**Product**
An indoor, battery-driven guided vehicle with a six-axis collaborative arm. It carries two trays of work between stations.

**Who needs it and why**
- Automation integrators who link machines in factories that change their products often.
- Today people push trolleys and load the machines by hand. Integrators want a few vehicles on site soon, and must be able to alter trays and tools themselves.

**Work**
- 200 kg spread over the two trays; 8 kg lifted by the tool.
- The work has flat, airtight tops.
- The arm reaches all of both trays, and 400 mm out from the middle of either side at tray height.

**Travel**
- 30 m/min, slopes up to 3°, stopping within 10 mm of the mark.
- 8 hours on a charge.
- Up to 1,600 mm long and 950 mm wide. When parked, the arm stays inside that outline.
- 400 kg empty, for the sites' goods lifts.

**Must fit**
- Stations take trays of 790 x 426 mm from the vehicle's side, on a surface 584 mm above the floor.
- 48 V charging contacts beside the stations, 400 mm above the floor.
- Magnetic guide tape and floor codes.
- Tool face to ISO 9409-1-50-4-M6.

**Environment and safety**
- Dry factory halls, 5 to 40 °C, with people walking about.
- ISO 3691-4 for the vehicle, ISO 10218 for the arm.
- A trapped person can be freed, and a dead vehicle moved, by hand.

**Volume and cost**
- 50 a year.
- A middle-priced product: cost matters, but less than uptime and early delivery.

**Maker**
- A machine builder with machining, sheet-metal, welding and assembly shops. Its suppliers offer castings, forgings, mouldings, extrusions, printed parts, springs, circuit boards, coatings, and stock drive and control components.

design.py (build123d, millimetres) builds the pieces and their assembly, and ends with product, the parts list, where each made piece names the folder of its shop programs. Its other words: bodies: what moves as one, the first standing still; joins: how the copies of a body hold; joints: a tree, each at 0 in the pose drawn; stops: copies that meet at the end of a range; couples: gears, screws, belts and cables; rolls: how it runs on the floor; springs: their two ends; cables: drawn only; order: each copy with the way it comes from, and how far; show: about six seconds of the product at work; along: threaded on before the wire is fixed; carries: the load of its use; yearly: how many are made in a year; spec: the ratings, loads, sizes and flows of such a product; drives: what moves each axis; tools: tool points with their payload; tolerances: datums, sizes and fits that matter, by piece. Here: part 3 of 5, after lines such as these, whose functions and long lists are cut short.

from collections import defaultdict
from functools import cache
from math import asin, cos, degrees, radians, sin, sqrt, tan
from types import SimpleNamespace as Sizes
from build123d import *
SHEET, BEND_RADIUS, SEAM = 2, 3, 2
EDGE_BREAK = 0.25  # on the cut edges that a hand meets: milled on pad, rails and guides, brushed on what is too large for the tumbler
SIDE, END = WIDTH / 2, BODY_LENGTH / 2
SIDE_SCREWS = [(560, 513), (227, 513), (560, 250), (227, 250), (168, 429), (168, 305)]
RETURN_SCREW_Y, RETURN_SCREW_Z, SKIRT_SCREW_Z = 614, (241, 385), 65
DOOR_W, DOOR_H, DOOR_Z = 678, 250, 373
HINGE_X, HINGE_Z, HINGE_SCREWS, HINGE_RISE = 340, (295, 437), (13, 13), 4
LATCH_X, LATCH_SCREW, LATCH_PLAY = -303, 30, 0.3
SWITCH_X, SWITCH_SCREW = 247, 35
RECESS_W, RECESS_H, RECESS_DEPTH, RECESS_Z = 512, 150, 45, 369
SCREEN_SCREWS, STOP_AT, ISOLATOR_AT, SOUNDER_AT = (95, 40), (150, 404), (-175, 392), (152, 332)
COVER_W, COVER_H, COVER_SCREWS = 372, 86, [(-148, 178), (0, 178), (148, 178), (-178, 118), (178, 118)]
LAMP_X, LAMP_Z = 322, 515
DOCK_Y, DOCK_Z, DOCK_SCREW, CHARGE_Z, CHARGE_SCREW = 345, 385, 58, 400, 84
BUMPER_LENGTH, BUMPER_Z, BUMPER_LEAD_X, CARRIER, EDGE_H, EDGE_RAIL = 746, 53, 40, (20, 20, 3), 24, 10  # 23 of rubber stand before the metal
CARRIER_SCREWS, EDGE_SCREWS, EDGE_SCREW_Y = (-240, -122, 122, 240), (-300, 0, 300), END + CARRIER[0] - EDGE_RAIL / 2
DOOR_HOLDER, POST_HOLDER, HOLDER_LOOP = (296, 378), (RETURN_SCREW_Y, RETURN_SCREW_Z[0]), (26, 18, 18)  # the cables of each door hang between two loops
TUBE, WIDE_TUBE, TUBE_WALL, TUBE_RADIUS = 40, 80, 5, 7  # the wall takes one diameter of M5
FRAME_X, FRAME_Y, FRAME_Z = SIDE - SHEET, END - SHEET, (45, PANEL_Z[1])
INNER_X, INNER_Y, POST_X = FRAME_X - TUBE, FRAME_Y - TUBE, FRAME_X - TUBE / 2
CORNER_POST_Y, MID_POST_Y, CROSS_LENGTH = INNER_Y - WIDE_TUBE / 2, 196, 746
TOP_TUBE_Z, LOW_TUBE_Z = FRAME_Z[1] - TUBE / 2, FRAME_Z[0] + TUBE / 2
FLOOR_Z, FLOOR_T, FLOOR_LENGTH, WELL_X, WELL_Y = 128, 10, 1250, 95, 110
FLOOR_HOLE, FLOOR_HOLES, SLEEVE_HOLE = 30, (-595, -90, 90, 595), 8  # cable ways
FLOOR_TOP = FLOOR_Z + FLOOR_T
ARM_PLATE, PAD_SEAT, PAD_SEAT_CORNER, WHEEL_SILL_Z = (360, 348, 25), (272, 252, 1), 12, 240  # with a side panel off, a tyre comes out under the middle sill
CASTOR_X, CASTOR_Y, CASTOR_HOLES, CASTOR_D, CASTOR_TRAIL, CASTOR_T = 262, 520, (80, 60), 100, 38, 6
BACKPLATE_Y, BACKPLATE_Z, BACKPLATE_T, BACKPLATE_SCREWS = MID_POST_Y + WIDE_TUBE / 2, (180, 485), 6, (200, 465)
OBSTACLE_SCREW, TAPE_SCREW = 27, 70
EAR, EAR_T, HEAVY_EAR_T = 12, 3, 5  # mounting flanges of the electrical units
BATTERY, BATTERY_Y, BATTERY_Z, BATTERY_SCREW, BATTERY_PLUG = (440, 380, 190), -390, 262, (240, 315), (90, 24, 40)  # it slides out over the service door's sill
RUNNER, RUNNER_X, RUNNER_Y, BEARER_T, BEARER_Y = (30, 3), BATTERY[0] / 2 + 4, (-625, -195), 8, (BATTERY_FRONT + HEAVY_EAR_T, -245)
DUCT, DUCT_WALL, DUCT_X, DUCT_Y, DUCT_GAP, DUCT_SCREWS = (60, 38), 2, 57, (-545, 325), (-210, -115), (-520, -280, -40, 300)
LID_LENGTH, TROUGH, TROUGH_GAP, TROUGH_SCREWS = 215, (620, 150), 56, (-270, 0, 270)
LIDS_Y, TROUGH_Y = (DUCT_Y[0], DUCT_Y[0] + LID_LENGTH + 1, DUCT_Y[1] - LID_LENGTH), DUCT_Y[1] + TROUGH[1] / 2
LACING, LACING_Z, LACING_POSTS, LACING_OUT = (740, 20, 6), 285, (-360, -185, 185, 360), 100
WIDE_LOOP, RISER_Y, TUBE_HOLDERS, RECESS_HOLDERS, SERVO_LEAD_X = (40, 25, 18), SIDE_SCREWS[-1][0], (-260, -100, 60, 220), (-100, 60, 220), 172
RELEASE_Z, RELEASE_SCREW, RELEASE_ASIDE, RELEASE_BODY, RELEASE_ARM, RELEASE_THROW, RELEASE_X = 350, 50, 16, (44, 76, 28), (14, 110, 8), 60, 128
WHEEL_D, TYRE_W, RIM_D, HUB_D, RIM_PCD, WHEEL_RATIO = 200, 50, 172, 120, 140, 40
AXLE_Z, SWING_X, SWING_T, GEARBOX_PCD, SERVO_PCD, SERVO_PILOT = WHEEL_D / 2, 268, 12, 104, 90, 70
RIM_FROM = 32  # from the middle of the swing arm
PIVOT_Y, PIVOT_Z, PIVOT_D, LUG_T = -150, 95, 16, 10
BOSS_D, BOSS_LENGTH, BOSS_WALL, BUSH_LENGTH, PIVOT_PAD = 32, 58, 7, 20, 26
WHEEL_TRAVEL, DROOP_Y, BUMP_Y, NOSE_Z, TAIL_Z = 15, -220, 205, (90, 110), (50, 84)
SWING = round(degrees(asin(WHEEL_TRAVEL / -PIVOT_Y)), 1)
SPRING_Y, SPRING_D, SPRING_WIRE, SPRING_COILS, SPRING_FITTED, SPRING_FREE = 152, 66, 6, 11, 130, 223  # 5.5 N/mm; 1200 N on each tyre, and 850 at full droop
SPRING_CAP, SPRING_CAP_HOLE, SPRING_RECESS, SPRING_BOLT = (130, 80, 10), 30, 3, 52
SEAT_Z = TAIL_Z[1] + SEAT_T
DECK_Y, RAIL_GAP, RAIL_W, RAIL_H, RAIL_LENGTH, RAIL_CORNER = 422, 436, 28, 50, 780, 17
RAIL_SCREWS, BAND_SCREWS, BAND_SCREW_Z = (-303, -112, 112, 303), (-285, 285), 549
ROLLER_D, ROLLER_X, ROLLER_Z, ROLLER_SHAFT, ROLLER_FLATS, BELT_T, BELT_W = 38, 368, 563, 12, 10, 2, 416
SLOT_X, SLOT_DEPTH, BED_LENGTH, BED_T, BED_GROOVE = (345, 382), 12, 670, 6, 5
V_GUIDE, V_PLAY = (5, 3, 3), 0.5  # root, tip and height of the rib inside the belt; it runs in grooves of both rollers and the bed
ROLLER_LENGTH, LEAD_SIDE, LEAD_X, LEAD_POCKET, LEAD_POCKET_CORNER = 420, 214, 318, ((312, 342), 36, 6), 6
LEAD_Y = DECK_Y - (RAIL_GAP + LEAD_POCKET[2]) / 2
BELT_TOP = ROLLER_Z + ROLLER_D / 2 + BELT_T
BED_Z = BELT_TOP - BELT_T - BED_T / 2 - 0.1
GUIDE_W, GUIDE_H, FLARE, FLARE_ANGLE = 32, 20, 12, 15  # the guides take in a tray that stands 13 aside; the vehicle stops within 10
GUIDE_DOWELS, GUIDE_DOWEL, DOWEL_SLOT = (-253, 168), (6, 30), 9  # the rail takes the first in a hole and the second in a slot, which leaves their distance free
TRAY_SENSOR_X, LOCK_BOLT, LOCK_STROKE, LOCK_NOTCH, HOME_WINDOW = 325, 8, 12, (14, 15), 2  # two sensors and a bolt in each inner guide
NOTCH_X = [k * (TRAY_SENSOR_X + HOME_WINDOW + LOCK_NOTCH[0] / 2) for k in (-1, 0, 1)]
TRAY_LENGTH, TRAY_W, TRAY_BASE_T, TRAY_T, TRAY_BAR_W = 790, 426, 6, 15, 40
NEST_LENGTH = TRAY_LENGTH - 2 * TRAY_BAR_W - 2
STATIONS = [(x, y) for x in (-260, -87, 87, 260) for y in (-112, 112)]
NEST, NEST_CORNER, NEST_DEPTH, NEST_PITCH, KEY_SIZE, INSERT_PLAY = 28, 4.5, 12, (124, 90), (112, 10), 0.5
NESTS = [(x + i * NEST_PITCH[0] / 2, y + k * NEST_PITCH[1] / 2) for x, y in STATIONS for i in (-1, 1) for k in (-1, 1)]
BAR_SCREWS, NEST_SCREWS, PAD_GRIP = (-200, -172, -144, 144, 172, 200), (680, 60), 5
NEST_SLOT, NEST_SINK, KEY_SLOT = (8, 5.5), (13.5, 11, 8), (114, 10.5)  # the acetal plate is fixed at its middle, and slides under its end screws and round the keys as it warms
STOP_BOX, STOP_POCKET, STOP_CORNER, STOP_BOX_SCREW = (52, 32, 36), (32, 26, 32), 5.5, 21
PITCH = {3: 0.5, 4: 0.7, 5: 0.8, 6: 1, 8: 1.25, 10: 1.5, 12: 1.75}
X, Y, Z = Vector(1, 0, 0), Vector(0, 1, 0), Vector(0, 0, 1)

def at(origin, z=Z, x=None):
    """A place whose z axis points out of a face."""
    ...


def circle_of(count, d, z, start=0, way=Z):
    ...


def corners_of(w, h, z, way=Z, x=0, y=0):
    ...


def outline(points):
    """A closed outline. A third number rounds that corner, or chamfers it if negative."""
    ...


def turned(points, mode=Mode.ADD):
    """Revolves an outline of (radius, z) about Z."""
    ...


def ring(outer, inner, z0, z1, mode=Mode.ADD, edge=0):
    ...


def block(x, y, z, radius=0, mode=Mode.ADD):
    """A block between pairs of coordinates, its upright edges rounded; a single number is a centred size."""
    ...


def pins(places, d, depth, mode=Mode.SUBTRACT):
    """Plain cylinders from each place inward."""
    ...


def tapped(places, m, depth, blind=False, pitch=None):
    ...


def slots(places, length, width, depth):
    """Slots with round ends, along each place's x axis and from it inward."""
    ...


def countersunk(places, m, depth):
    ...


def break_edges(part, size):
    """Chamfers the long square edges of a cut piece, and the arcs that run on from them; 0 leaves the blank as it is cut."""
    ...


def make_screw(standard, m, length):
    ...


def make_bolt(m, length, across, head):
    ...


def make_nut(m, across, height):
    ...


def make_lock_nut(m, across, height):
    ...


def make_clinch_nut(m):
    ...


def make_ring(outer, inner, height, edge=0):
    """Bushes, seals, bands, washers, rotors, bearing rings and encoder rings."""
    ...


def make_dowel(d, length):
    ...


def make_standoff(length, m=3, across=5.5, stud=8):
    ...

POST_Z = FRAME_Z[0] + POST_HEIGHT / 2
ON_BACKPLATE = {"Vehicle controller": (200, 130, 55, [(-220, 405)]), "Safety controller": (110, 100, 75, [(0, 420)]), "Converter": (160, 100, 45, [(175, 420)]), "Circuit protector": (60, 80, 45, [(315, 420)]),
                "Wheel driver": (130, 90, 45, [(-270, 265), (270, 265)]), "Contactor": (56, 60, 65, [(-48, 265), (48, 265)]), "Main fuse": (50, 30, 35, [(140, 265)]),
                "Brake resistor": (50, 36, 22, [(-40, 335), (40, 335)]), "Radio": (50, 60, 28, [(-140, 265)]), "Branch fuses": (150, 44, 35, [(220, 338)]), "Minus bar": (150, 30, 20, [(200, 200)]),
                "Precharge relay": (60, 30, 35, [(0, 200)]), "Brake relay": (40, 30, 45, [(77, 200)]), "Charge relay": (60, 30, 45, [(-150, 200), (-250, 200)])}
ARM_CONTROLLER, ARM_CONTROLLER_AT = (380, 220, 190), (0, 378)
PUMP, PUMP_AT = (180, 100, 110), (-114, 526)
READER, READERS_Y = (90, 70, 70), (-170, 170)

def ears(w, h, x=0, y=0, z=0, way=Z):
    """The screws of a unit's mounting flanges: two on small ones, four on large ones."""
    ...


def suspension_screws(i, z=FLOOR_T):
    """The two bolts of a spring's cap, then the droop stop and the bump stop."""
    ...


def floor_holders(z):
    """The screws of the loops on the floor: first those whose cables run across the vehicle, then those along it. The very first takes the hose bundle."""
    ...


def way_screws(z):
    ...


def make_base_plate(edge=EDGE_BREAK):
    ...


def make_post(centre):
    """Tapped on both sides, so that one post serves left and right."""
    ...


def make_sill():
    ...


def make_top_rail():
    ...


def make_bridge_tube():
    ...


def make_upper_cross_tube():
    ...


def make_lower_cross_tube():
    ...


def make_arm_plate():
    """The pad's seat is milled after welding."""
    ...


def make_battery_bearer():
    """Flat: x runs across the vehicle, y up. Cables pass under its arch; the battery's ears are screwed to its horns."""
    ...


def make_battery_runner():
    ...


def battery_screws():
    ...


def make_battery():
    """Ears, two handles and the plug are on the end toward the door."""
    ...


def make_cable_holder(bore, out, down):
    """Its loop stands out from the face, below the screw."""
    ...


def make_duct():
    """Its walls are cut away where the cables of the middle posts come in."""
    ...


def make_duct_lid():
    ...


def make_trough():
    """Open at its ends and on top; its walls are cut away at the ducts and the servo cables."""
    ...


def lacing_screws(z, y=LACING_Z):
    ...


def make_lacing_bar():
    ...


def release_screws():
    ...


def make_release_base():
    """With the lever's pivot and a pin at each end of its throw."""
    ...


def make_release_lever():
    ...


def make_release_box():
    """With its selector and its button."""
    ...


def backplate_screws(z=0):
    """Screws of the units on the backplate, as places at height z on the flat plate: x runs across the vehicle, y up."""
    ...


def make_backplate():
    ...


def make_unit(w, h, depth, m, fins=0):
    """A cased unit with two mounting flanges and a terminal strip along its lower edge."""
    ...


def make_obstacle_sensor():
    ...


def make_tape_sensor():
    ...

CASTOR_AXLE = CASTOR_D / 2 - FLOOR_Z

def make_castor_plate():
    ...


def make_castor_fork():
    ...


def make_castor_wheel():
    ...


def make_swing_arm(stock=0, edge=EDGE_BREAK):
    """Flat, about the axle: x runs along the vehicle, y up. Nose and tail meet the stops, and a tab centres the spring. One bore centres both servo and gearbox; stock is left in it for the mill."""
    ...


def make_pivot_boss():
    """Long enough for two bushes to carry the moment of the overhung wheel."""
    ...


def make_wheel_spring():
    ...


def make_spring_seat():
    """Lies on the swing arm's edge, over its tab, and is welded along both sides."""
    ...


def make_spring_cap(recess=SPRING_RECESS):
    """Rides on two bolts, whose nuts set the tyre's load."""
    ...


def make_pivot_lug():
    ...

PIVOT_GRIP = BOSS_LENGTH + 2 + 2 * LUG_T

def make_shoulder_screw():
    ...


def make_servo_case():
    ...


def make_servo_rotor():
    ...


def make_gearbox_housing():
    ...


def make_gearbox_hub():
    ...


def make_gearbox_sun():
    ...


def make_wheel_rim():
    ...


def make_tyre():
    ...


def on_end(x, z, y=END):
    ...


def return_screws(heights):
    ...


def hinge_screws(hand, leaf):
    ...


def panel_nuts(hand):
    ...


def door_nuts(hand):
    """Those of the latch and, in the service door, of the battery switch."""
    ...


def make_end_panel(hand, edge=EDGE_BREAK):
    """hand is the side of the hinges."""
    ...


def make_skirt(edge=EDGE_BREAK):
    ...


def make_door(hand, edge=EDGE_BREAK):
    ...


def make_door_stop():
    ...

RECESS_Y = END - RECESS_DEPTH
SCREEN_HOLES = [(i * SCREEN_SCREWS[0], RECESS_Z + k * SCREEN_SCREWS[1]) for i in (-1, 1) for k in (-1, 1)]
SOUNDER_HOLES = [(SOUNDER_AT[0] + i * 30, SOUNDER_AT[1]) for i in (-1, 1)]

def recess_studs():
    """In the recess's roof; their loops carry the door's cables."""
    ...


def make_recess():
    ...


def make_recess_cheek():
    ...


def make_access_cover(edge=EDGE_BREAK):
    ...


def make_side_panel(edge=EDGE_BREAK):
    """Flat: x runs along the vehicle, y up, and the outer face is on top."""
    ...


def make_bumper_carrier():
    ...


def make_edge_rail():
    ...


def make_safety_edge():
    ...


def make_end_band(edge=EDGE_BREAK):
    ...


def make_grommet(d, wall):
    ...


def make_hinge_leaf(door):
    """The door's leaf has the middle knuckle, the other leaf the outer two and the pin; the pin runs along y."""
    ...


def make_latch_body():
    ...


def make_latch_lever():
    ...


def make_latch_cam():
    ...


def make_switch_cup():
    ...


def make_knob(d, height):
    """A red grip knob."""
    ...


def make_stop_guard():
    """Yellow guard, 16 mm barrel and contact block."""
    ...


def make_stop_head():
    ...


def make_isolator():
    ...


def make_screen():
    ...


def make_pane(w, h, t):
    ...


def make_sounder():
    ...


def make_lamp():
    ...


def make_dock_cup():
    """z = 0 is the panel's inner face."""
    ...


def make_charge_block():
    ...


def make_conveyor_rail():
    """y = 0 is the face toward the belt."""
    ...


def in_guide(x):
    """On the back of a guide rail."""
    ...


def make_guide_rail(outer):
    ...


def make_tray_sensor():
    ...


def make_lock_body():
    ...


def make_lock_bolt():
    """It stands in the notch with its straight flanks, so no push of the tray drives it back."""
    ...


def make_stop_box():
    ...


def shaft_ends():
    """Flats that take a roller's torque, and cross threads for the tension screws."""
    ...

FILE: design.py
def make_roller_shaft():
    end, inside = RAIL_GAP / 2 + SLOT_DEPTH - 0.5, ROLLER_LENGTH / 2 - 8
    with BuildPart() as part:
        turned([(0, -end), (ROLLER_SHAFT / 2, -end), (ROLLER_SHAFT / 2, -inside), (14, -inside), (14, 190 - inside), (ROLLER_SHAFT / 2, 190 - inside), (ROLLER_SHAFT / 2, end), (0, end)])
        pins([at((-ROLLER_SHAFT, 0, -LEAD_SIDE), -X)], 6, ROLLER_SHAFT, Mode.ADD)
        shaft_ends()
    return part.part


def make_idler_shaft():
    end, inside = RAIL_GAP / 2 + SLOT_DEPTH - 0.5, ROLLER_LENGTH / 2 - 8
    with BuildPart() as part:
        ring(ROLLER_SHAFT, 0, -end, end)
        ring(18, 0, -inside, 4 - inside)
        ring(18, 0, inside - 4, inside)
        shaft_ends()
    return part.part


def v_groove(r, grow):
    """The section of the belt's rib under a face at r, so much larger all round."""
    root, tip, high = V_GUIDE
    return [(r, -root / 2 - grow), (r, root / 2 + grow), (r - high - grow, tip / 2 + grow), (r - high - grow, -tip / 2 - grow)]


def make_roller_shell():
    half, wall = ROLLER_LENGTH / 2, 1.5
    with BuildPart() as part:
        ring(ROLLER_D, ROLLER_SHAFT + 0.1, -half, half)
        ring(ROLLER_D - 2 * wall, 0, 7.9 - half, half - 7.9, Mode.SUBTRACT)
        turned(v_groove(ROLLER_D / 2, V_PLAY + wall))
        turned(v_groove(ROLLER_D / 2, V_PLAY), Mode.SUBTRACT)
    return part.part


def make_belt():
    with BuildPart() as part:
        with BuildSketch(Plane.XZ):
            SlotCenterToCenter(2 * ROLLER_X, ROLLER_D + 2 * BELT_T)
            SlotCenterToCenter(2 * ROLLER_X, ROLLER_D, mode=Mode.SUBTRACT)
        extrude(amount=BELT_W / 2, both=True)
        for i in (-1, 1):
            rib = Plane(origin=(i * ROLLER_X, 0, 0), x_dir=Z * i, z_dir=X * -i) * outline(v_groove(ROLLER_D / 2, 0))
            extrude(rib, 2 * ROLLER_X)
            revolve(rib, Axis((i * ROLLER_X, 0, 0), Y), 180)
    return part.part


def make_slider_bed():
    """PTFE-coated, so that the loaded belt slides at a friction of 0.2."""
    with BuildPart() as part:
        block(BED_LENGTH, RAIL_GAP + 2 * BED_GROOVE - 0.6, (-BED_T, 0), 1)
        block(BED_LENGTH, V_GUIDE[0] + 2 * V_PLAY, (-V_GUIDE[2] - V_PLAY, 0), mode=Mode.SUBTRACT)
    return part.part


def nest_anchors(z):
    """The two screws at the nest plate's middle."""
    return [at((0, k * NEST_SCREWS[1] / 2, z)) for k in (-1, 1)]


def tray_screws(z):
    return [at((i * (TRAY_LENGTH - TRAY_BAR_W) / 2, y, z)) for i in (-1, 1) for y in BAR_SCREWS] + nest_anchors(z)


def lock_notches(t, places):
    """The middle one takes the bolt, and the sensors see the outer two. Both long edges have them, so that a tray goes on either way round."""
    slots([at((x, k * TRAY_W / 2, t), Z, Y) for x in places for k in (-1, 1)], 2 * LOCK_NOTCH[1], LOCK_NOTCH[0], t)


def make_tray_base(edge=EDGE_BREAK):
    with BuildPart() as part:
        block(TRAY_LENGTH, TRAY_W, (0, TRAY_BASE_T), 2)
        lock_notches(TRAY_BASE_T, [0])
        break_edges(part, edge)
        tapped(tray_screws(TRAY_BASE_T) + corners_of(*NEST_SCREWS, TRAY_BASE_T), 5, TRAY_BASE_T)
    return part.part


def make_tray_bar():
    with BuildPart() as part:
        block(TRAY_BAR_W, TRAY_W, (0, TRAY_T))
        break_edges(part, EDGE_BREAK)
        countersunk([at((0, y, TRAY_T)) for y in BAR_SCREWS], 5, TRAY_T)
    return part.part


def make_nest_plate():
    with BuildPart() as part:
        block(NEST_LENGTH, TRAY_W, (0, TRAY_T))
        with BuildSketch(Plane.XY.offset(TRAY_T)):
            with Locations(NESTS):
                RectangleRounded(NEST, NEST, NEST_CORNER)
        extrude(amount=-NEST_DEPTH, mode=Mode.SUBTRACT)
        with BuildSketch():
            with Locations(STATIONS):
                SlotOverall(*KEY_SLOT)
        extrude(amount=TRAY_T, mode=Mode.SUBTRACT)
        lock_notches(TRAY_T, NOTCH_X)
        slots(corners_of(*NEST_SCREWS, TRAY_T), *NEST_SINK)
        slots(corners_of(*NEST_SCREWS, TRAY_T), *NEST_SLOT, TRAY_T)
        countersunk(nest_anchors(TRAY_T), 5, TRAY_T)
    return part.part


def make_tray_key():
    """Bonded to the tray's base; stands proud of the nest plate in two ribs."""
    with BuildPart() as part:
        with BuildSketch():
            SlotOverall(KEY_SIZE[0] - INSERT_PLAY, KEY_SIZE[1] - INSERT_PLAY)
        extrude(amount=TRAY_T + 2)
        block(8, 12, (TRAY_T - 1, TRAY_T + 2), 0, Mode.SUBTRACT)
    return part.part


def make_nest_pad():
    """Lies loose in its nest, to be changed with the work; it stands proud for the fingers."""
    with BuildPart() as part:
        block(NEST - INSERT_PLAY, NEST - INSERT_PLAY, (0, NEST_DEPTH + PAD_GRIP), NEST_CORNER)
        chamfer(part.edges().group_by(Axis.Z)[-1], 0.5)
    return part.part


# ================================================================ where each copy sits, and the order of assembly
PIECES, SHAPES, PLACES, BODIES = {}, {}, defaultdict(list), defaultdict(list, frame=[])
ORDER, JOINS, JOINTS, STOPS, COUPLES, DRIVES, SPRINGS, CABLES, WHEELS = ([] for _ in range(9))
ALU, STEEL, PANEL, STAINLESS = "aluminium 6061-T6", "mild steel S235", "steel DC01", "stainless steel 304"
WHITE, DARK, BLACK, BRIGHT, BLUE = "#e6e6e4 paint", "#2b2d30 paint", "#141516 plastic", "aluminium", "#1f56c8 plastic"
RED, YELLOW, GREY = "#d0201c plastic", "#f2d21a plastic", "#8c8f92 paint"
HERE = Location()


def made(name, material, finish, make, *sizes, **more):
    PIECES[name], SHAPES[name] = {"folder": name.lower().replace(" ", "_"), "material": material, "finish": finish, **more}, (make, sizes)
    return name


def bought(name, sold_as, material, finish, grams, make, *sizes, **more):
    PIECES[name], SHAPES[name] = {"bought": sold_as, "material": material, "finish": finish, "grams": grams, **more}, (make, sizes)
    return name


def standard(name, code, make, *sizes, **more):
    PIECES[name], SHAPES[name] = {"bought": code, **more}, (make, sizes)
    return name


def numbers(v):
    return [round(c, 4) + 0.0 for c in v]


def point(place, x=0, y=0, z=0):
    return (place * Pos(x, y, z)).position


def heading(place, way=Z):
    return point(place, *way) - place.position


def threads(places, m, depth, male=False, pitch=None):
    return [{"male": male, "d": m, "pitch": pitch or PITCH[m], "from": numbers(p.position), "to": numbers(point(p, z=-depth))} for p in places]


def copy_of(piece, place, body):
    PLACES[piece].append(place)
    BODIES[body].append(f"{piece}-{len(PLACES[piece])}")
    return BODIES[body][-1]


def put(steps, names, way, travel, **more):
    steps.append({"put": names, "from": numbers(way), "travel": travel, **more})


def fit(steps, piece, places, body="frame", way=Z, travel=60, **more):
    """Copies of a piece, each coming along its own axis; those that come the same way share a step."""
    ways = defaultdict(list)
    for place in places if isinstance(places, list) else [places]:
        ways[tuple(numbers(heading(place, way)))].append(copy_of(piece, place, body))
    for direction, names in ways.items():
        put(steps, names, direction, travel, **more)
    names = sorted((n for row in ways.values() for n in row), key=lambda n: int(n.rpartition("-")[2]))
    return names if isinstance(places, list) else names[0]


def fit_unit(steps, parts, place, way=Z, travel=60):
    """The parts of one bought unit, as (piece, body) or (piece, body, place)."""
    names = [copy_of(p[0], p[2] if len(p) > 2 else place, p[1]) for p in parts]
    put(steps, names, heading(place, way), travel)
    return names


def fit_group(steps, name, inner, way, travel):
    steps.append({"group": name, "steps": inner})
    put(steps, ["@" + name], way, travel)


def screws(steps, kind, m, length, places, body="frame", frame=HERE, travel=0, then=None, black=False):
    """Those on the outside are stainless; all in drives, joints, latches and tool are set with thread locker. then: the way out, where there is no room along the axis."""
    code = {"Cap": "ISO4762", "Button": "ISO7380", "Countersunk": "ISO10642"}[kind]
    piece = standard(f"{kind} screw M{m}x{length}", f"{code} M{m}x{length}", make_screw, code, m, length, finish="blackened steel" if black or kind == "Cap" else "stainless steel")
    names = fit(steps, piece, [frame * p for p in places], body, travel=travel or length + 4)
    if then:
        steps[-1] = {"put": names, "path": [numbers(heading(frame * places[0]) * travel), numbers(then)]}
    return names


def join(how, first, *others):
    JOINS.extend([first, other, how] for other in others)


def clinch_nuts(steps, sheet, m, places, body="frame", frame=HERE):
    """Behind the holes at these places on a sheet's outer face."""
    join("press", sheet, *fit(steps, standard(f"Clinch nut M{m}", f"CLINCH M{m}", make_clinch_nut, m), [frame * p * at((0, 0, -SHEET), -Z) for p in places], body, travel=6))


def sleeve(holder, place, length):
    """Lines a cable hole from its mouth inward."""
    piece = bought(f"Cable sleeve {length}", f"silicone sleeving 8.2 x 5, cut {length} long", "silicone", "black rubber", round(0.04 * length, 1), make_ring, SLEEVE_HOLE + 0.2, 5, length)
    join("press", holder, fit(ORDER, piece, place * Pos(0, 0, -length), travel=length + 3))


def grommet(holder, place, d, wall):
    join("snap", fit(ORDER, bought(f"Grommet {d}", f"rubber grommet for a {d} hole in a {wall} wall", "rubber", "black rubber", d // 4, make_grommet, d, wall), place), holder)


def hinge(name, on, moves, place, way=Z, **more):
    JOINTS.append({"name": name, "type": "hinge", "on": on, "moves": moves, "at": numbers(place.position), "axis": numbers(heading(place, way)), **more})


def copies(piece):
    make, sizes = SHAPES[piece]
    shape = make(*sizes)
    return [place * shape for place in PLACES[piece]]


def rounded_path(corners, radius):
    """Points of a cable along corners (body, point), each corner rounded."""
    corners = [c if isinstance(c[0], str) else ("frame", c) for c in ((c if isinstance(c, tuple) else tuple(c)) for c in corners)]
    spots = [Vector(p) for _, p in corners]
    ways = [(b - a).normalized() for a, b in zip(spots, spots[1:])]
    path = [(corners[0][0], spots[0], ways[0])]
    for (body, _), spot, before, after in zip(corners[1:], spots[1:], ways, ways[1:]):
        back = radius * tan(radians(before.get_angle(after)) / 2)
        path += [(body, spot - before * max(back, 1), before), (body, spot + after * max(back, 1), after)] if back > 0.01 else [(body, spot, after)]
    return path + [(corners[-1][0], spots[-1], ways[-1])]


def cable(d, finish, corners, then=()):
    path = (rounded_path(corners, 3.2 * d) if corners else []) + list(then)
    CABLES.append({"d": d, "finish": finish, "through": [[body, numbers(p), numbers(way)] for body, p, way in path]})


TURNS = {1: HERE, -1: Rot(0, 0, 180)}  # the screen end and the service end


def build_chassis():
    """One weldment, MIG fillets; its holes and the pad's seat are cut after welding."""
    steel = lambda name, make, *sizes, **more: made(name, STEEL, DARK, make, *sizes, **more)
    floor = fit(ORDER, steel("Base plate", make_base_plate, threads=threads(suspension_screws(-1) + suspension_screws(1), 10, FLOOR_T)), Pos(0, 0, FLOOR_Z))
    lugs = [at((i * SWING_X + x, PIVOT_Y, PIVOT_Z), X) for i in (-1, 1) for x in (-PIVOT_GRIP / 2, PIVOT_GRIP / 2 - LUG_T)]
    join("weld", floor, *fit(ORDER, steel("Pivot lug", make_pivot_lug), lugs, way=-Y))
    bearers = fit(ORDER, steel("Battery bearer", make_battery_bearer), [at((0, y + BEARER_T, 0), -Y) for y in BEARER_Y], way=Y)
    join("weld", floor, *bearers)
    for i in (-1, 1):
        join("weld", fit(ORDER, steel("Battery runner", make_battery_runner), Pos(-i * RUNNER_X, sum(RUNNER_Y) / 2, BATTERY_Z - RUNNER[1]) * TURNS[i], travel=80), *bearers)
    posts, rails = {}, {}
    for i in (-1, 1):
        for name, y in (("Middle post", MID_POST_Y), ("Corner post", CORNER_POST_Y)):
            for k in (-1, 1):
                posts[i, k * y] = fit(ORDER, steel(name, make_post, y), Pos(i * POST_X, k * y, POST_Z) * TURNS[k], way=X * (i * k))
                join("weld", floor, posts[i, k * y])
        row = sorted(y for side, y in posts if side == i)
        for a, b in zip(row, row[1:]):
            sill = fit(ORDER, steel("Sill", make_sill), Pos(i * POST_X, (a + b) / 2, FLOOR_TOP + TUBE_RADIUS - TUBE / 2 if a * b > 0 else WHEEL_SILL_Z), way=X * i)
            join("weld", sill, posts[i, a], posts[i, b], *[floor] * (a * b > 0))
        rails[i] = fit(ORDER, steel("Top rail", make_top_rail), TURNS[i] * Pos(POST_X, 0, TOP_TUBE_Z))
        join("weld", rails[i], *(posts[i, y] for y in row))
    bridge = []
    for k, turn in TURNS.items():
        bridge.append(fit(ORDER, steel("Bridge tube", make_bridge_tube), turn * Pos(0, MID_POST_Y, TOP_TUBE_Z)))
        join("weld", bridge[-1], *rails.values())
        join("weld", fit(ORDER, steel("Upper cross tube", make_upper_cross_tube), turn * Pos(0, FRAME_Y - TUBE / 2, TOP_TUBE_Z), way=Y), *rails.values())
        join("weld", fit(ORDER, steel("Lower cross tube", make_lower_cross_tube), turn * Pos(0, FRAME_Y - TUBE / 2, LOW_TUBE_Z), way=Y), *(posts[i, k * CORNER_POST_Y] for i in (-1, 1)))
    join("weld", fit(ORDER, steel("Arm plate", make_arm_plate), Pos(0, 0, FRAME_Z[1])), *bridge)
    for tube, turn in zip(bridge, TURNS.values()):
        sleeve(tube, turn * Pos(LEAD_X, LEAD_Y, FRAME_Z[1]), TUBE)
    for y in FLOOR_HOLES:
        grommet(floor, Pos(0, y, FLOOR_TOP), FLOOR_HOLE, FLOOR_T)


def build_castor(name, x, y):
    sold, place = "vehicle swivel castor with a 100 x 40 polyurethane wheel on ball bearings, 300 kg, holes 80 x 60", Pos(x, y, FLOOR_Z)
    axle = place * at((0, CASTOR_TRAIL, CASTOR_AXLE), X)
    parts = [(bought("Castor plate", sold, "zinc steel", "zinc steel", 600, make_castor_plate), "frame"), (bought("Castor fork", sold, "zinc steel", "zinc steel", 530, make_castor_fork), name + " fork"),
             (bought("Castor wheel", sold, "polyurethane on aluminium", "#c85a1e plastic", 450, make_castor_wheel), name + " wheel", axle)]
    WHEELS.append([name + " wheel", fit_unit(ORDER, parts, place, -Z, 130)[2]])
    screws(ORDER, "Cap", 8, 16, corners_of(*CASTOR_HOLES, -CASTOR_T, -Z), frame=place, travel=130)
    hinge(name + " swivel", "frame", name + " fork", place)
    hinge(name + " wheel", name + " fork", name + " wheel", axle)

def build_drive(name, i):
    """A servo with brake and encoder, a planetary hub and a tyre, on a sprung swing arm."""
    arm, wheel, rotor, steps = name + " swing arm", name + " wheel", name + " rotor", []
    axis = at((i * SWING_X, 0, AXLE_Z), X * i, Y * i)
    pivot = at((i * SWING_X, PIVOT_Y, PIVOT_Z), X * i)
    plate = fit(steps, made("Swing arm", STEEL, DARK, make_swing_arm), at((i * SWING_X - SWING_T / 2, 0, AXLE_Z), X), arm)
    seat = fit(steps, made("Spring seat", STEEL, DARK, make_spring_seat), Pos(i * SWING_X, SPRING_Y, TAIL_Z[1]), arm)
    boss = fit(steps, made("Pivot boss", STEEL, DARK, make_pivot_boss), pivot * Pos(0, 0, -BOSS_LENGTH / 2), arm)
    join("weld", plate, seat, boss)
    bush = bought("Pivot bush", "sintered bronze bush 16 x 20 x 20", "sintered bronze", "bronze", 15, make_ring, PIVOT_D + 4.05, PIVOT_D + 0.03, BUSH_LENGTH, 0.3)
    join("press", boss, *fit(steps, bush, [pivot * at(way * (BOSS_LENGTH / 2 + 0.7 - BUSH_LENGTH), way) for way in (Z, -Z)], arm, travel=25))
    sold = f"planetary wheel gearbox, {WHEEL_RATIO} to 1, 150 N m, with wheel bearings"
    _, hub, sun = fit_unit(steps, [(bought("Gearbox housing", sold, "ductile iron", "black paint", 2600, make_gearbox_housing, threads=threads(circle_of(4, GEARBOX_PCD, SWING_T / 2, 0, -Z), 8, 13.5)), arm),
                                   (bought("Gearbox hub", sold, "ductile iron", "black paint", 2700, make_gearbox_hub, threads=threads(circle_of(8, RIM_PCD, RIM_FROM), 6, 10)), wheel),
                                   (bought("Gearbox sun shaft", sold, "alloy steel", "bright steel", 350, make_gearbox_sun), rotor)], axis)
    screws(steps, "Cap", 8, 25, circle_of(4, GEARBOX_PCD, -SWING_T / 2, 0, -Z), arm, axis)
    sold = "servo motor 48 V 400 W, 1.9 N m, 2000 rpm, 80 mm flange, with encoder and a brake with hand release"
    case, shaft = fit_unit(steps, [(bought("Wheel servo case", sold, "aluminium", "black paint", 2600, make_servo_case), arm), (bought("Wheel servo rotor", sold, "alloy steel", "bright steel", 800, make_servo_rotor), rotor)], axis, -Z)
    join("press", shaft, sun)
    screws(steps, "Cap", 5, 16, circle_of(4, SERVO_PCD, -SWING_T / 2 - 8, 45, -Z), arm, axis)
    tread = []
    rim = fit(tread, made("Wheel rim", "steel C45", "blackened steel", make_wheel_rim), axis * Pos(0, 0, RIM_FROM), wheel)
    tyre = fit(tread, bought("Tyre", "polyurethane tyre 200 x 50, bore 172, for bonding", "polyurethane", "#d8601c plastic", 490, make_tyre), axis * Pos(0, 0, RIM_FROM), wheel)
    join("glue", rim, tyre)
    fit_group(steps, name + " tread", tread, X * i, 70)
    screws(steps, "Cap", 6, 50, circle_of(8, RIM_PCD, RIM_FROM + TYRE_W - 9), wheel, axis)
    fit_group(ORDER, name + " drive", steps, -Z, 220)
    pin = bought("Pivot screw", "shoulder screw ISO 7379 16 x 80, M12", "alloy steel", "blackened steel", 175, make_shoulder_screw, threads=threads([at((0, 0, -PIVOT_GRIP))], 12, 18, True))
    fit(ORDER, pin, pivot * at((0, 0, -PIVOT_GRIP / 2), -Z), travel=PIVOT_GRIP + 22)
    fit(ORDER, standard("Pivot nut", "ISO7040 M12", make_lock_nut, 12, 18, 10.8), pivot * Pos(0, 0, PIVOT_GRIP / 2), travel=22)
    nut, top = standard("Nut M10", "ISO4032 M10", make_nut, 10, 16, 8.4), SEAT_Z + SPRING_FITTED
    for stop, y, edge, angle in (("Droop stop", DROOP_Y, NOSE_Z[1], -SWING), ("Bump stop", BUMP_Y, TAIL_Z[1], SWING)):
        tip = PIVOT_Z + (abs(y - PIVOT_Y) + 4.4) * tan(radians(SWING)) + (edge - PIVOT_Z) / cos(radians(SWING))
        fit(ORDER, nut, Pos(i * SWING_X, y, FLOOR_TOP))
        STOPS.append({"joint": name + " suspension", "at": angle, "between": [plate, fit(ORDER, standard(stop, "ISO4017 M10x35", make_bolt, 10, 35, 16, 6.4), Pos(i * SWING_X, y, tip + 35), travel=40)]})
    # the bolts are long enough to catch the spring unloaded
    bolts = lambda z: suspension_screws(i, z)[:2]
    fit(ORDER, standard("Spring bolt", "ISO4017 M10x180", make_bolt, 10, 180, 16, 6.4), [p * Rot(180, 0, 0) for p in bolts(FLOOR_Z)], travel=185)
    fit(ORDER, nut, bolts(top - SPRING_RECESS - 8.4), travel=110)
    spring = fit(ORDER, made("Wheel spring", "spring steel", "zinc steel", make_wheel_spring), Pos(i * SWING_X, SPRING_Y, SEAT_Z), travel=220)
    fit(ORDER, made("Spring cap", STEEL, "zinc steel", make_spring_cap), Pos(i * SWING_X, SPRING_Y, top - SPRING_RECESS), travel=100)
    fit(ORDER, nut, bolts(top - SPRING_RECESS + SPRING_CAP[2]), travel=90)
    # the floor holds the wheel against its spring; it droops only into a dip
    hinge(name + " suspension", "frame", arm, Pos(pivot.position), X, range=[-SWING, SWING], holds_by="load")
    SPRINGS.append({"copy": spring, "from": [arm, [i * SWING_X, SPRING_Y, SEAT_Z]], "to": ["frame", [i * SWING_X, SPRING_Y, top]]})
    hinge(wheel, arm, wheel, Pos(axis.position), X)
    hinge(rotor, arm, rotor, Pos(axis.position), X)
    COUPLES.append({"follows": rotor, "drive": wheel, "ratio": WHEEL_RATIO, "between": [sun, hub], "unit": True})
    DRIVES.append({"joint": wheel, "by": [case, shaft], "rated": 68, "peak": 150, "speed": 300, "brake": True})
    WHEELS.append([wheel, tyre])


BACKPLATE = at((0, BACKPLATE_Y, 0), Y, -X)
UNITS = {"Vehicle controller": ("vehicle controller 24 V 30 W, with short-proof roller, lamp, lock and relay outputs", GREY, 1500, 9), "Safety controller": ("safety controller 24 V, two channels, with timed outputs, for stop buttons, safety edges and obstacle sensors", YELLOW, 500, 0),
         "Converter": ("DC-DC converter 48 V to 24 V 15 A", BRIGHT, 900, 9), "Wheel driver": ("servo driver 48 V 15 A, 45 A peak, with safe torque off and brake output", BLACK, 600, 7),
         "Contactor": ("DC contactor 48 V 100 A, coil 24 V", BLACK, 450, 0), "Main fuse": ("fuse 80 A 58 V in its holder", BLACK, 120, 0),
         "Brake resistor": ("brake resistor 5 ohm 75 W", BRIGHT, 95, 0), "Radio": ("wireless client 24 V 5 W, with network and antenna sockets", GREY, 180, 0),
         "Branch fuses": ("fuse block 58 V with two inlets: fuses 40, 25 and 25 A; 10, 5 and 2 A", BLACK, 300, 0), "Minus bar": ("covered bus bar 150 A, eight studs", BLACK, 250, 0),
         "Circuit protector": ("electronic circuit protector 24 V, six current-limiting channels set to 8, 8, 2, 2, 2 and 1 A", GREY, 200, 0),
         "Brake relay": ("safety relay 60 V DC 6 A, two force-guided contacts in series with a feedback contact, coils 24 V", YELLOW, 120, 0),
         "Precharge relay": ("precharge relay 48 V with a resistor of 47 ohm 25 W, coil 24 V", BLACK, 100, 0), "Charge relay": ("two-pole DC relay 58 V 50 A with fuse and voltage sensing, coil 24 V", BLACK, 200, 0)}


def cable_holder(loop=HOLDER_LOOP):
    return bought("Cable holder" if loop == HOLDER_LOOP else "Hose holder", f"screw-on cable loop {loop[0]}, nylon", "PA6", BLACK, round(0.25 * loop[0] + 0.5), make_cable_holder, *loop)


def fit_holders(places, loop=HOLDER_LOOP, travel=220):
    fit(ORDER, cable_holder(loop), places, travel=travel)
    screws(ORDER, "Button", 4, 8, [p * Pos(0, 0, 3) for p in places], travel=travel)


def on_post(i, y, z):
    return at((i * INNER_X, y, z), X * -i, Y * -i)


def build_cable_ways():
    """The harness is laid in before the lids go on."""
    sold = "PVC wiring duct {} x 40, cut and notched to length"
    ducts = fit(ORDER, bought("Cable duct", sold.format(DUCT[0]), "PVC", GREY, 310, make_duct), [Pos(i * DUCT_X, 0, FLOOR_TOP) for i in (-1, 1)], way=-Y, travel=1000)
    fit(ORDER, bought("Cable trough", sold.format(TROUGH[1]), "PVC", GREY, 340, make_trough), Pos(0, TROUGH_Y, FLOOR_TOP))
    screws(ORDER, "Button", 4, 8, way_screws(FLOOR_TOP + DUCT_WALL))
    hose, *floor = floor_holders(FLOOR_TOP)
    riser = lambda i, k: [on_post(i, k * y, z) for y, z in SIDE_SCREWS if y == RISER_Y]
    fit_holders([hose, *riser(-1, -1)], WIDE_LOOP)
    fit_holders(floor + riser(1, -1) + riser(1, 1)[:1] + [turn * at((x, INNER_Y, TOP_TUBE_Z), -Y, Z) for turn in TURNS.values() for x in TUBE_HOLDERS])
    lid = bought("Duct lid", f"lid of a PVC wiring duct {DUCT[0]} x 40, cut to length", "PVC", GREY, 40, make_duct_lid)
    for i, duct in zip((-1, 1), ducts):
        for copy in fit(ORDER, lid, [Pos(i * DUCT_X, y, FLOOR_TOP) for y in LIDS_Y], travel=20):
            join("snap", copy, duct)


def build_releases():
    """The lever opens both wheel brakes without any power, for as long as it is held; about 200 N then push the vehicle. Its switch keeps the drives off meanwhile."""
    sold, place = "brake release lever with a return spring that shuts it when let go, a switch and two Bowden cables", on_post(-1, -CORNER_POST_Y, RELEASE_Z)
    pivot, name = place * Pos(RELEASE_ASIDE, 0, RELEASE_BODY[2]), "wheel release"
    parts = fit_unit(ORDER, [(bought("Release base", sold, "aluminium", "black paint", 260, make_release_base), "frame"), (bought("Release lever", sold, "steel", RED, 130, make_release_lever), name, pivot)], place, travel=30)
    screws(ORDER, "Cap", 5, 10, release_screws(), frame=place)
    hinge(name, "frame", name, pivot, -Z, range=[0, RELEASE_THROW], holds_by=parts)
    STOPS.extend({"joint": name, "at": end, "between": parts} for end in (0, RELEASE_THROW))
    place = on_post(-1, CORNER_POST_Y, RELEASE_Z)
    fit(ORDER, bought("Arm release box", "control box with a six-way selector and a two-channel hold-to-run button", "ABS", YELLOW, 110, make_release_box), place, travel=30)
    screws(ORDER, "Cap", 5, 10, release_screws(), frame=place)


def build_electrics():
    face = BACKPLATE * Pos(0, 0, BACKPLATE_T)
    fit(ORDER, made("Backplate", STEEL, "zinc steel", make_backplate), BACKPLATE, way=X, travel=820)
    screws(ORDER, "Button", 5, 12, [at((i * POST_X, z, 0)) for i in (-1, 1) for z in BACKPLATE_SCREWS], frame=face)
    for name, (w, h, depth, places) in ON_BACKPLATE.items():
        sold, finish, grams, fins = UNITS[name]
        fit(ORDER, bought(name, sold, "aluminium", finish, grams, make_unit, w, h, depth, 4, fins), [face * Pos(x, y) for x, y in places], travel=450)
    screws(ORDER, "Cap", 4, 8, backplate_screws(EAR_T), frame=face)
    stud = BACKPLATE_T - 1
    ends = threads([at((0, 0, 0))], 5, stud, True) + threads([at((0, 0, LACING_OUT))], 5, 12.5)
    fit(ORDER, bought(f"Standoff M5x{LACING_OUT}", f"hexagon standoff M5 x {LACING_OUT}, male and female", "steel", "zinc steel", 42, make_standoff, LACING_OUT, 5, 8, stud, threads=ends), [face * p for p in lacing_screws(0)], travel=150)
    fit(ORDER, made("Lacing bar", ALU, BRIGHT, make_lacing_bar), face * Pos(0, LACING_Z, LACING_OUT))
    screws(ORDER, "Countersunk", 5, 16, lacing_screws(LACING_OUT + LACING[2]), frame=face)
    back = at((ARM_CONTROLLER_AT[0], BACKPLATE_Y, ARM_CONTROLLER_AT[1]), -Y, X)
    fit(ORDER, bought("Arm controller", "six-axis arm controller, 48 V DC in, limited to 40 A, with separate logic and brake supplies, safety inputs and safe joint limits", "steel", GREY, 11000, make_unit, *ARM_CONTROLLER, 5, 19), back, travel=920)
    screws(ORDER, "Cap", 5, 10, ears(*ARM_CONTROLLER[:2], z=HEAVY_EAR_T), frame=back)
    sold, place = "lithium iron phosphate battery 48 V 100 Ah with fuse, protection board, thermistor, handles and a plug for load and charge", Pos(0, BATTERY_Y, BATTERY_Z)
    fit(ORDER, bought("Battery", sold, "steel", "#27408b paint", 48000, make_battery), place, way=-Y, travel=480)
    screws(ORDER, "Cap", 8, 16, battery_screws(), frame=place)
    place = Pos(*PUMP_AT, FLOOR_TOP)
    fit(ORDER, bought("Vacuum pump", "vacuum pump 24 V 60 W with tank and filter", "steel", GREY, 4200, make_unit, *PUMP, 5), place)
    screws(ORDER, "Cap", 5, 12, ears(*PUMP[:2], z=EAR_T), frame=place)
    for k in (-1, 1):
        fit_holders([on_post(i, k * RETURN_SCREW_Y, z) for i, z in ((1, POST_HOLDER[1]), *((-1, z) for z in RETURN_SCREW_Z))], travel=60)
    for name, sold, y in zip(("Card reader", "Code camera"), ("RFID station card reader 24 V", "floor code camera 24 V with lamp"), READERS_Y):
        place = at((0, y, FLOOR_Z), -Z, X * (1 if y > 0 else -1))
        fit(ORDER, bought(name, sold, "ABS", BLACK, 350, make_unit, *READER, 5), place, travel=130)
        screws(ORDER, "Cap", 5, 12, ears(*READER[:2], z=EAR_T), frame=place)
    for turn in TURNS.values():
        place = turn * at((0, INNER_Y, LOW_TUBE_Z), -Y, X)
        fit(ORDER, bought("Tape sensor", "magnetic guide tape sensor 24 V, 16 points", "aluminium", BLACK, 250, make_tape_sensor), place, way=-Y)
        screws(ORDER, "Cap", 4, 10, [at((i * TAPE_SCREW, 0, 4)) for i in (-1, 1)], frame=place, travel=36, then=-Z * 55)
        place = turn * Pos(0, FRAME_Y - TUBE / 2, LOW_TUBE_Z + TUBE / 2)
        fit(ORDER, bought("Obstacle sensor", "laser obstacle sensor 24 V, range 1000 mm, with a slow field and a stop field", "PC", BLACK, 150, make_obstacle_sensor), place, way=Y)
        screws(ORDER, "Cap", 4, 12, [at((i * OBSTACLE_SCREW, 0, 6)) for i in (-1, 1)], frame=place, travel=60)


def fit_stop_button(steps, place, wall, body):
    sold = "emergency stop button 16 mm, twist release, 2 NC, with guard"
    fit_unit(steps, [(bought("Stop button guard", sold, "PA6", YELLOW, 30, make_stop_guard, threads=threads([at((0, 0, 0))], 16, 12, True, 1)), body), (bought("Stop button head", sold, "PC", RED, 8, make_stop_head), body)], place)
    fit(steps, bought("Button nut", "panel nut M16 x 1", "brass", "nickel", 3, make_nut, 16, 19, 3, threads=threads([at((0, 0, 3))], 16, 3, False, 1)), place * Pos(0, 0, -wall - 3), body, -Z)


def build_inner_guide(name, guide):
    """The belt places the tray: it creeps at 20 mm/s once the far sensor sees the tray's end, and stops 2 after that sensor's notch has passed. Both sensors then see the tray only while it is within 2 of home.
    The bolt has 3 of room each way; its spring puts it in and keeps it there without power, and the vehicle travels only when its switch reports the full stroke."""
    nose = lambda m, length: threads([at((0, 0, length + 2 - GUIDE_W))], m, length, True, 1)
    holes = [in_guide(i * TRAY_SENSOR_X) for i in (-1, 1)]
    steps, spots = [], [guide * hole for hole in holes]
    fit(steps, made("Inner guide rail", ALU, BRIGHT, make_guide_rail, False, threads=threads(holes, 8, GUIDE_W, pitch=1) + threads([in_guide(0)], 12, GUIDE_W, pitch=1)), guide)
    fit(steps, bought("Tray sensor", "optical proximity sensor M8 x 1, 24 V, range 10 mm with background suppression, spot 1 mm", "stainless steel", "stainless steel", 12, make_tray_sensor, threads=nose(8, 40)), spots, travel=35)
    fit(steps, bought("Sensor nut", "panel nut M8 x 1", "brass", "nickel", 2.5, make_nut, 8, 13, 3, threads=threads([at((0, 0, 3))], 8, 3, False, 1)), spots, travel=20)
    sold, place = f"solenoid bolt 24 V 12 W, M12 x 1 nose, stroke {LOCK_STROKE}, extended by its spring, with a position switch", guide * in_guide(0)
    parts = fit_unit(steps, [(bought("Tray lock body", sold, "steel", "zinc steel", 130, make_lock_body, threads=nose(12, GUIDE_W - 2)), "frame"), (bought("Tray lock bolt", sold, "stainless steel", "stainless steel", 42, make_lock_bolt), name)], place, travel=48)
    JOINTS.append({"name": name, "type": "slide", "on": "frame", "moves": name, "at": numbers(place.position), "axis": numbers(heading(place)), "range": [0, LOCK_STROKE]})
    STOPS.extend({"joint": name, "at": end, "between": parts} for end in (0, LOCK_STROKE))
    DRIVES.append({"joint": name, "by": parts, "rated": 5, "peak": 12, "speed": 100})
    return steps


def build_deck(name, k):
    deck, steps = TURNS[k] * Pos(0, DECK_Y, 0), []
    outer, inner = (deck * TURNS[side] * Pos(0, RAIL_GAP / 2, FRAME_Z[1]) for side in (1, -1))
    rail = made("Conveyor rail", ALU, BRIGHT, make_conveyor_rail)
    fit(steps, rail, inner)
    fit(steps, made("Slider bed", "aluminium 5052-H32", "#4d5a4e paint", make_slider_bed), deck * Pos(0, 0, BED_Z + BED_T / 2 - 0.1), way=Y)
    ends = threads([at((ROLLER_SHAFT / 2, 0, side * (RAIL_GAP + SLOT_DEPTH) / 2), X) for side in (-1, 1)], 5, ROLLER_SHAFT)
    shells = []
    for side, kind, sold, make, grams in ((1, "Motor roller", "motor roller 38 x 420 with a V-groove, 24 V 70 W, gearmotor 4.5 N m 100 rpm, with brake, encoder and a side outlet", make_roller_shaft, 750), (-1, "Idler roller", "conveyor roller 38 x 420 with a V-groove, on ball bearings", make_idler_shaft, 410)):
        place, body = deck * at((side * ROLLER_X, 0, ROLLER_Z), Y), f"{name} {kind.lower()}"
        shaft, shell = fit_unit(steps, [(bought(kind + " shaft", sold, "steel", "zinc steel", grams, make, threads=ends), "frame"), (bought(kind + " shell", sold, "steel", "zinc steel", 620, make_roller_shell), body)], place)
        hinge(body, "frame", body, place)
        shells.append(shell)
        if side > 0:
            DRIVES.append({"joint": body, "by": [shaft, shell], "rated": 4.5, "peak": 9, "speed": 600, "brake": True})
    belt = fit(steps, bought("Conveyor belt", "endless PVC conveyor belt 416 x 2, 1592 long, with a welded V-guide 5 x 3", "rubber", "#0f3d2e rubber", 1620, make_belt), deck * Pos(0, 0, ROLLER_Z), way=Y, travel=460)
    COUPLES.append({"follows": name + " idler roller", "drive": name + " motor roller", "between": shells[::-1], "belt": belt})
    outer_rail = fit(steps, rail, outer, way=Y)
    screws(steps, "Button", 5, 25, [side * at((i * RAIL_LENGTH / 2, SLOT_DEPTH / 2, ROLLER_Z - FRAME_Z[1]), X * i) for side in (inner, outer) for i in (-1, 1)])
    fit_group(ORDER, name + " conveyor", steps, Z, 100)
    lift, guide, box = Pos(0, 0, RAIL_H), [], []
    fit_group(ORDER, name + " inner guide", build_inner_guide(name + " tray lock", inner * lift), Z, 60)
    strip = fit(guide, made("Outer guide rail", ALU, BRIGHT, make_guide_rail, True), outer * lift)
    join("press", strip, *fit(guide, dowel(*GUIDE_DOWEL, finish="blackened steel"), [outer * lift * Pos(x, RAIL_W / 2, GUIDE_H - GUIDE_DOWEL[1]) for x in GUIDE_DOWELS], travel=35))
    seat = outer * lift * Pos(0, RAIL_W - GUIDE_W / 2, GUIDE_H)
    fit(box, made("Stop box", ALU, "stainless steel", make_stop_box), seat)
    fit_stop_button(box, seat * Pos(0, 0, STOP_BOX[2]) * Rot(0, 0, 90), STOP_BOX[2] - STOP_POCKET[2], "frame")
    fit_group(guide, name + " stop box", box, Z, 40)
    screws(guide, "Countersunk", 4, 30, [at((i * STOP_BOX_SCREW, 0, -GUIDE_H), -Z) for i in (-1, 1)], frame=seat)
    fit_group(ORDER, name + " guide", guide, Z, 60)
    screws(ORDER, "Countersunk", 5, 80, [side * lift * at((x, RAIL_W / 2, GUIDE_H)) for side in (inner, outer) for x in RAIL_SCREWS], black=True)
    sleeve(outer_rail, outer * at((0, RAIL_W / 2, -TUBE), -Z), TUBE + RAIL_H + GUIDE_H)


def build_tray(name, k, pads):
    body, steps, base = name + " tray", [], Pos(0, k * DECK_Y, BELT_TOP)
    top = base * Pos(0, 0, TRAY_BASE_T)
    sole = fit(steps, made("Tray base", ALU, BRIGHT, make_tray_base), base, body)
    fit(steps, made("Tray bar", ALU, BRIGHT, make_tray_bar), [top * Pos(i * (TRAY_LENGTH - TRAY_BAR_W) / 2, 0) for i in (-1, 1)], body)
    plate = fit(steps, made("Nest plate", "acetal (POM)", "#1d1e22 plastic", make_nest_plate), top, body)
    screws(steps, "Countersunk", 5, 20, tray_screws(TRAY_T), body, top)
    # the end screws are set lightly, so that the plate slides under them; their locking patch keeps them so
    end_screw = standard("Nest screw with thread lock", "ISO7380 M5x12", make_screw, "ISO7380", 5, 12, finish="stainless steel")
    fit(steps, end_screw, [top * p for p in corners_of(*NEST_SCREWS, TRAY_T - NEST_SINK[2])], body, travel=25)
    join("glue", sole, *fit(steps, made("Tray key", "PA12", "#f0f0ee plastic", make_tray_key), [top * Pos(x, y) for x, y in STATIONS], body))
    for pad in fit(steps, made("Nest pad", "PA12", BLUE, make_nest_pad), [top * Pos(*NESTS[n], TRAY_T - NEST_DEPTH) for n in pads], body):
        join("rests", pad, plate)
    fit_group(ORDER, body, steps, Z, 30)
    JOINTS.append({"name": body, "type": "slide", "on": "frame", "moves": body, "at": numbers(base.position), "axis": [-1, 0, 0], "range": [0, 800], "after": {body + " lock": LOCK_STROKE}, "comes_out": True, "lifts_off": True})

def build_door(end, name, k, stop):
    """Both doors hang on the +x side; the cam of the latch reaches behind the end panel."""
    turn, body, cam_body, steps = TURNS[k], name + " door", name + " latch", []
    on = lambda x, z, y=END: turn * on_end(x, z, y)
    door = fit(steps, made(name.capitalize() + " door", PANEL, WHITE, make_door, k), turn, body)
    if k > 0:
        recess = fit(steps, made("Screen recess", PANEL, WHITE, make_recess), turn, body, -Y)
        cheeks = [fit(steps, made("Recess cheek", PANEL, WHITE, make_recess_cheek), at((x, 0, 0), X), body, -X) for x in (RECESS_W / 2, -RECESS_W / 2 - SHEET)]
        join("weld", door, recess, *cheeks)
    clinch_nuts(steps, door, 4, hinge_screws(k, -1), body, turn)
    clinch_nuts(steps, door, 3, door_nuts(k), body, turn)
    studs = [(door, [at((DOOR_HOLDER[0], k * END, DOOR_HOLDER[1]), Y * -k, X * k)])] + ([(recess, recess_studs())] if k > 0 else [])
    for sheet, spots in studs:
        join("press", sheet, *fit(steps, standard("Door stud", "STUD M4x10", make_dowel, 4, 10, finish=WHITE), spots, body, -Z, 14))
        fit(steps, cable_holder(), [p * Pos(0, 0, SHEET) for p in spots], body)
        fit(steps, standard("Nut M4", "ISO4032 M4", make_nut, 4, 7, 3.2), [p * Pos(0, 0, SHEET + 3) for p in spots], body)
    if k > 0:
        sold, place = "touchscreen 7 inch, 24 V", on(0, RECESS_Z, RECESS_Y)
        fit_unit(steps, [(bought("Screen", sold, "ABS", "#2a2a2c plastic", 560, make_screen, threads=threads(corners_of(2 * SCREEN_SCREWS[0], 2 * SCREEN_SCREWS[1], 0, -Z), 3, 6)), body),
                         (bought("Screen glass", sold, "glass", "#6f6c68 plastic", 40, make_pane, 172, 92, 0.8), body, place * Pos(0, 0, 7))], place, travel=90)
        fit(steps, bought("Sounder", "voice sounder 24 V 5 W", "ABS", "#dcdccc plastic", 140, make_sounder, threads=threads([at((i * 30, 0, 0), -Z) for i in (-1, 1)], 3, 6)), on(*SOUNDER_AT, RECESS_Y), body)
        screws(steps, "Button", 3, 6, [at((x, RECESS_Y - SHEET, z), -Y) for x, z in SCREEN_HOLES + SOUNDER_HOLES], body)
        fit_stop_button(steps, on(*STOP_AT, RECESS_Y), SHEET, body)
        sold, place = "rotary isolator 48 V 100 A, plate 64 x 64", on(*ISOLATOR_AT, RECESS_Y)
        switch = fit_unit(steps, [(bought("Isolator", sold, "PA6", YELLOW, 180, make_isolator, threads=threads([at((0, 0, 0))], 22, 14, True, 1)), body), (bought("Isolator knob", sold, "PA6", RED, 25, make_knob, 52, 26), body, place * Pos(0, 0, 16))], place, travel=100)
        fit(steps, bought("Isolator nut", "panel nut M22 x 1", "brass", "nickel", 9, make_nut, 22, 27, 4, threads=threads([at((0, 0, 4))], 22, 4, False, 1)), place * Pos(0, 0, -SHEET - 4), body, -Z)
    else:
        sold, place = "battery switch 48 V 150 A in a flush cup", on(-SWITCH_X, DOOR_Z)
        switch = fit_unit(steps, [(bought("Battery switch", sold, "PA6", "#d8d6d0 plastic", 190, make_switch_cup), body), (bought("Battery switch knob", sold, "PA6", RED, 20, make_knob, 40, 30), body, place * Pos(0, 0, -20))], place)
        screws(steps, "Button", 3, 6, [at((i * SWITCH_SCREW, 0, 1.5)) for i in (-1, 1)], body, place)
    join("press", *switch)
    sold, place = "flush cabinet latch 26 x 72, quarter turn with detent", on(k * LATCH_X, DOOR_Z)
    spindle = place * Pos(0, 14, 0)
    latch, lever = fit_unit(steps, [(bought("Latch body", sold, "zinc", "#9a9a98 paint", 70, make_latch_body), body),
                                    (bought("Latch lever", sold, "zinc", "#9a9a98 paint", 25, make_latch_lever, threads=threads([at((0, 0, -19), -Z)], 4, 9)), cam_body, spindle)], place)
    screws(steps, "Countersunk", 3, 8, [at((0, side * LATCH_SCREW, 2.5)) for side in (-1, 1)], body, place)
    fit_group(end, body, steps, Y * k, 130)
    fit(end, bought("Latch cam", "cranked latch cam 48", "zinc steel", "zinc steel", 25, make_latch_cam), spindle * TURNS[k], cam_body, -Z, 20)
    fit(end, standard("Cam washer", "ISO7089 M4", make_ring, 9, 4.3, 0.8), spindle * Pos(0, 0, -19.9), cam_body, -Z, 10)
    screws(end, "Button", 4, 8, [at((0, 0, -19.9), -Z)], cam_body, spindle)
    sold = "surface hinge 42 x 40, zinc die casting"
    for z in HINGE_Z:
        fit_unit(end, [(bought("Hinge frame leaf", sold, "zinc", "#77797b paint", 22, make_hinge_leaf, False), "frame"), (bought("Hinge door leaf", sold, "zinc", "#77797b paint", 18, make_hinge_leaf, True), body)], at((HINGE_X, k * END, z), Y * k, X))
    for leaf, owner in ((1, "frame"), (-1, body)):
        screws(end, "Countersunk", 4, 8, [p * Pos(0, 0, 3) for p in hinge_screws(k, leaf)], owner, turn)
    hinge(cam_body, body, cam_body, spindle, Z * k, range=[0, 90], holds_by=[latch, lever])
    hinge(body, "frame", body, Pos(HINGE_X, k * (END + HINGE_RISE), DOOR_Z), Z * -k, range=[0, 180], after={cam_body: 90}, holds_by="hand")
    STOPS.append({"joint": body, "at": 0, "between": [door, stop]})


def lamp_nut():
    return bought("Lamp nut", "panel nut M12 x 1", "brass", "nickel", 1.2, make_nut, 12, 14, 2.5, threads=threads([at((0, 0, 2.5))], 12, 2.5, False, 1))


def build_end(name, k):
    turn, steps = TURNS[k], []
    panel = fit(steps, made(name.capitalize() + " end panel", PANEL, WHITE, make_end_panel, k), turn)
    stop = fit(steps, made("Door stop", PANEL, WHITE, make_door_stop), turn * at((0, END - SHEET, DOOR_Z - DOOR_H / 2 - SEAM), -Y))
    join("weld", panel, stop)
    clinch_nuts(steps, panel, 4, panel_nuts(k), frame=turn)
    spots = [turn * on_end(i * LAMP_X, LAMP_Z) for i in (-1, 1)]
    fit(steps, bought("Indicator lamp", "indicator lamp 12 mm, 24 V", "PC", BLACK, 12, make_lamp, threads=threads([at((0, 0, 0))], 12, 22, True, 1)), spots)
    fit(steps, lamp_nut(), [p * Pos(0, 0, -SHEET - 2.5) for p in spots], way=-Z)
    build_door(steps, name, k, stop)
    fit_group(ORDER, name + " end", steps, Y * k, 120)
    screws(ORDER, "Button", 4, 8, return_screws(RETURN_SCREW_Z), frame=turn)
    fit(ORDER, made("Access cover", PANEL, WHITE, make_access_cover), turn * on_end(0, 0))
    screws(ORDER, "Button", 4, 6, [on_end(x, z, END + 1) for x, z in COVER_SCREWS], frame=turn)
    fit(ORDER, made("Skirt", PANEL, WHITE, make_skirt), turn, way=Y, travel=120)
    screws(ORDER, "Button", 4, 8, return_screws([SKIRT_SCREW_Z]), frame=turn)
    carrier = turn * Pos(0, END, BUMPER_Z)
    angle = fit(ORDER, made("Bumper carrier", "aluminium 6063-T6", WHITE, make_bumper_carrier), carrier, way=Y)
    sleeve(angle, turn * on_end(BUMPER_LEAD_X, LOW_TUBE_Z, END + CARRIER[2]), TUBE + SHEET + CARRIER[2])
    screws(ORDER, "Button", 5, 12, [on_end(x, LOW_TUBE_Z, END + CARRIER[2]) for x in CARRIER_SCREWS], frame=turn)
    under = lambda z: [at((x, EDGE_SCREW_Y - END, z), -Z) for x in EDGE_SCREWS]
    # the obstacle sensors are to slow the vehicle to 0.15 m/s before anything can touch, but have no safety rating; from that speed it stands in 15 of the edge's 23 mm. No edge of this size stops it from full speed
    sold = "contact safety edge 746 long, 8k2, 23 mm hollow profile on an aluminium rail"
    edge = fit_unit(ORDER, [(bought("Safety edge rail", sold, "aluminium", WHITE, 220, make_edge_rail, threads=threads(under(CARRIER[2]), 4, 7)), "frame"), (bought("Safety edge", sold, "rubber EPDM", "#1c1c1c rubber", 260, make_safety_edge), "frame")], carrier, Y)
    join("snap", *edge[::-1])
    screws(ORDER, "Button", 4, 8, under(0), frame=carrier)
    fit(ORDER, made("End band", STAINLESS, "stainless steel", make_end_band), turn, way=Y)
    screws(ORDER, "Button", 4, 10, [on_end(x, BAND_SCREW_Z) for x in BAND_SCREWS], frame=turn)


def build_side(i):
    face, steps = at((i * SIDE, 0, 0), X * i, Y * i), []
    panel = fit(steps, made("Side panel", PANEL, "#dedbd6 paint", make_side_panel), face)
    clinch_nuts(steps, panel, 4, [at((side * CHARGE_SCREW, CHARGE_Z, 0)) for side in (-1, 1)], frame=face)
    sold, holes = "optical docking sensor 24 V in a flush cup", [at((side * DOCK_SCREW, 0, 0)) for side in (-1, 1)]
    for k in (-1, 1):
        place = face * Pos(k * DOCK_Y, DOCK_Z, -SHEET)
        fit_unit(steps, [(bought("Docking sensor cup", sold, "ABS", "#7d7466 plastic", 90, make_dock_cup, threads=threads(holes, 3, 7)), "frame"), (bought("Docking sensor eye", sold, "PC", BLACK, 15, make_pane, 36, 18, 10), "frame", place * Pos(0, 0, -12))], place, -Z)
        screws(steps, "Button", 3, 8, holes, frame=place * Pos(0, 0, SHEET))
    sold, place = "charging contact 48 V 40 A, two poles", face * Pos(0, CHARGE_Z)
    strip = bought("Charging strip", sold, "copper", "#4a3a30 paint", 12, make_pane, 150, 6, 1.5)
    fit_unit(steps, [(bought("Charging block", sold, "PA6-GF30", "#24221f plastic", 70, make_charge_block), "frame"), *((strip, "frame", place * Pos(0, y, 10)) for y in (-6, 6))], place)
    screws(steps, "Button", 4, 12, [at((side * CHARGE_SCREW, 0, 6)) for side in (-1, 1)], frame=place)
    fit_group(ORDER, f"side {'left' if i < 0 else 'right'}", steps, X * i, 60)
    screws(ORDER, "Button", 4, 8, [at((k * y, z, 0)) for y, z in SIDE_SCREWS for k in (-1, 1)], frame=face)
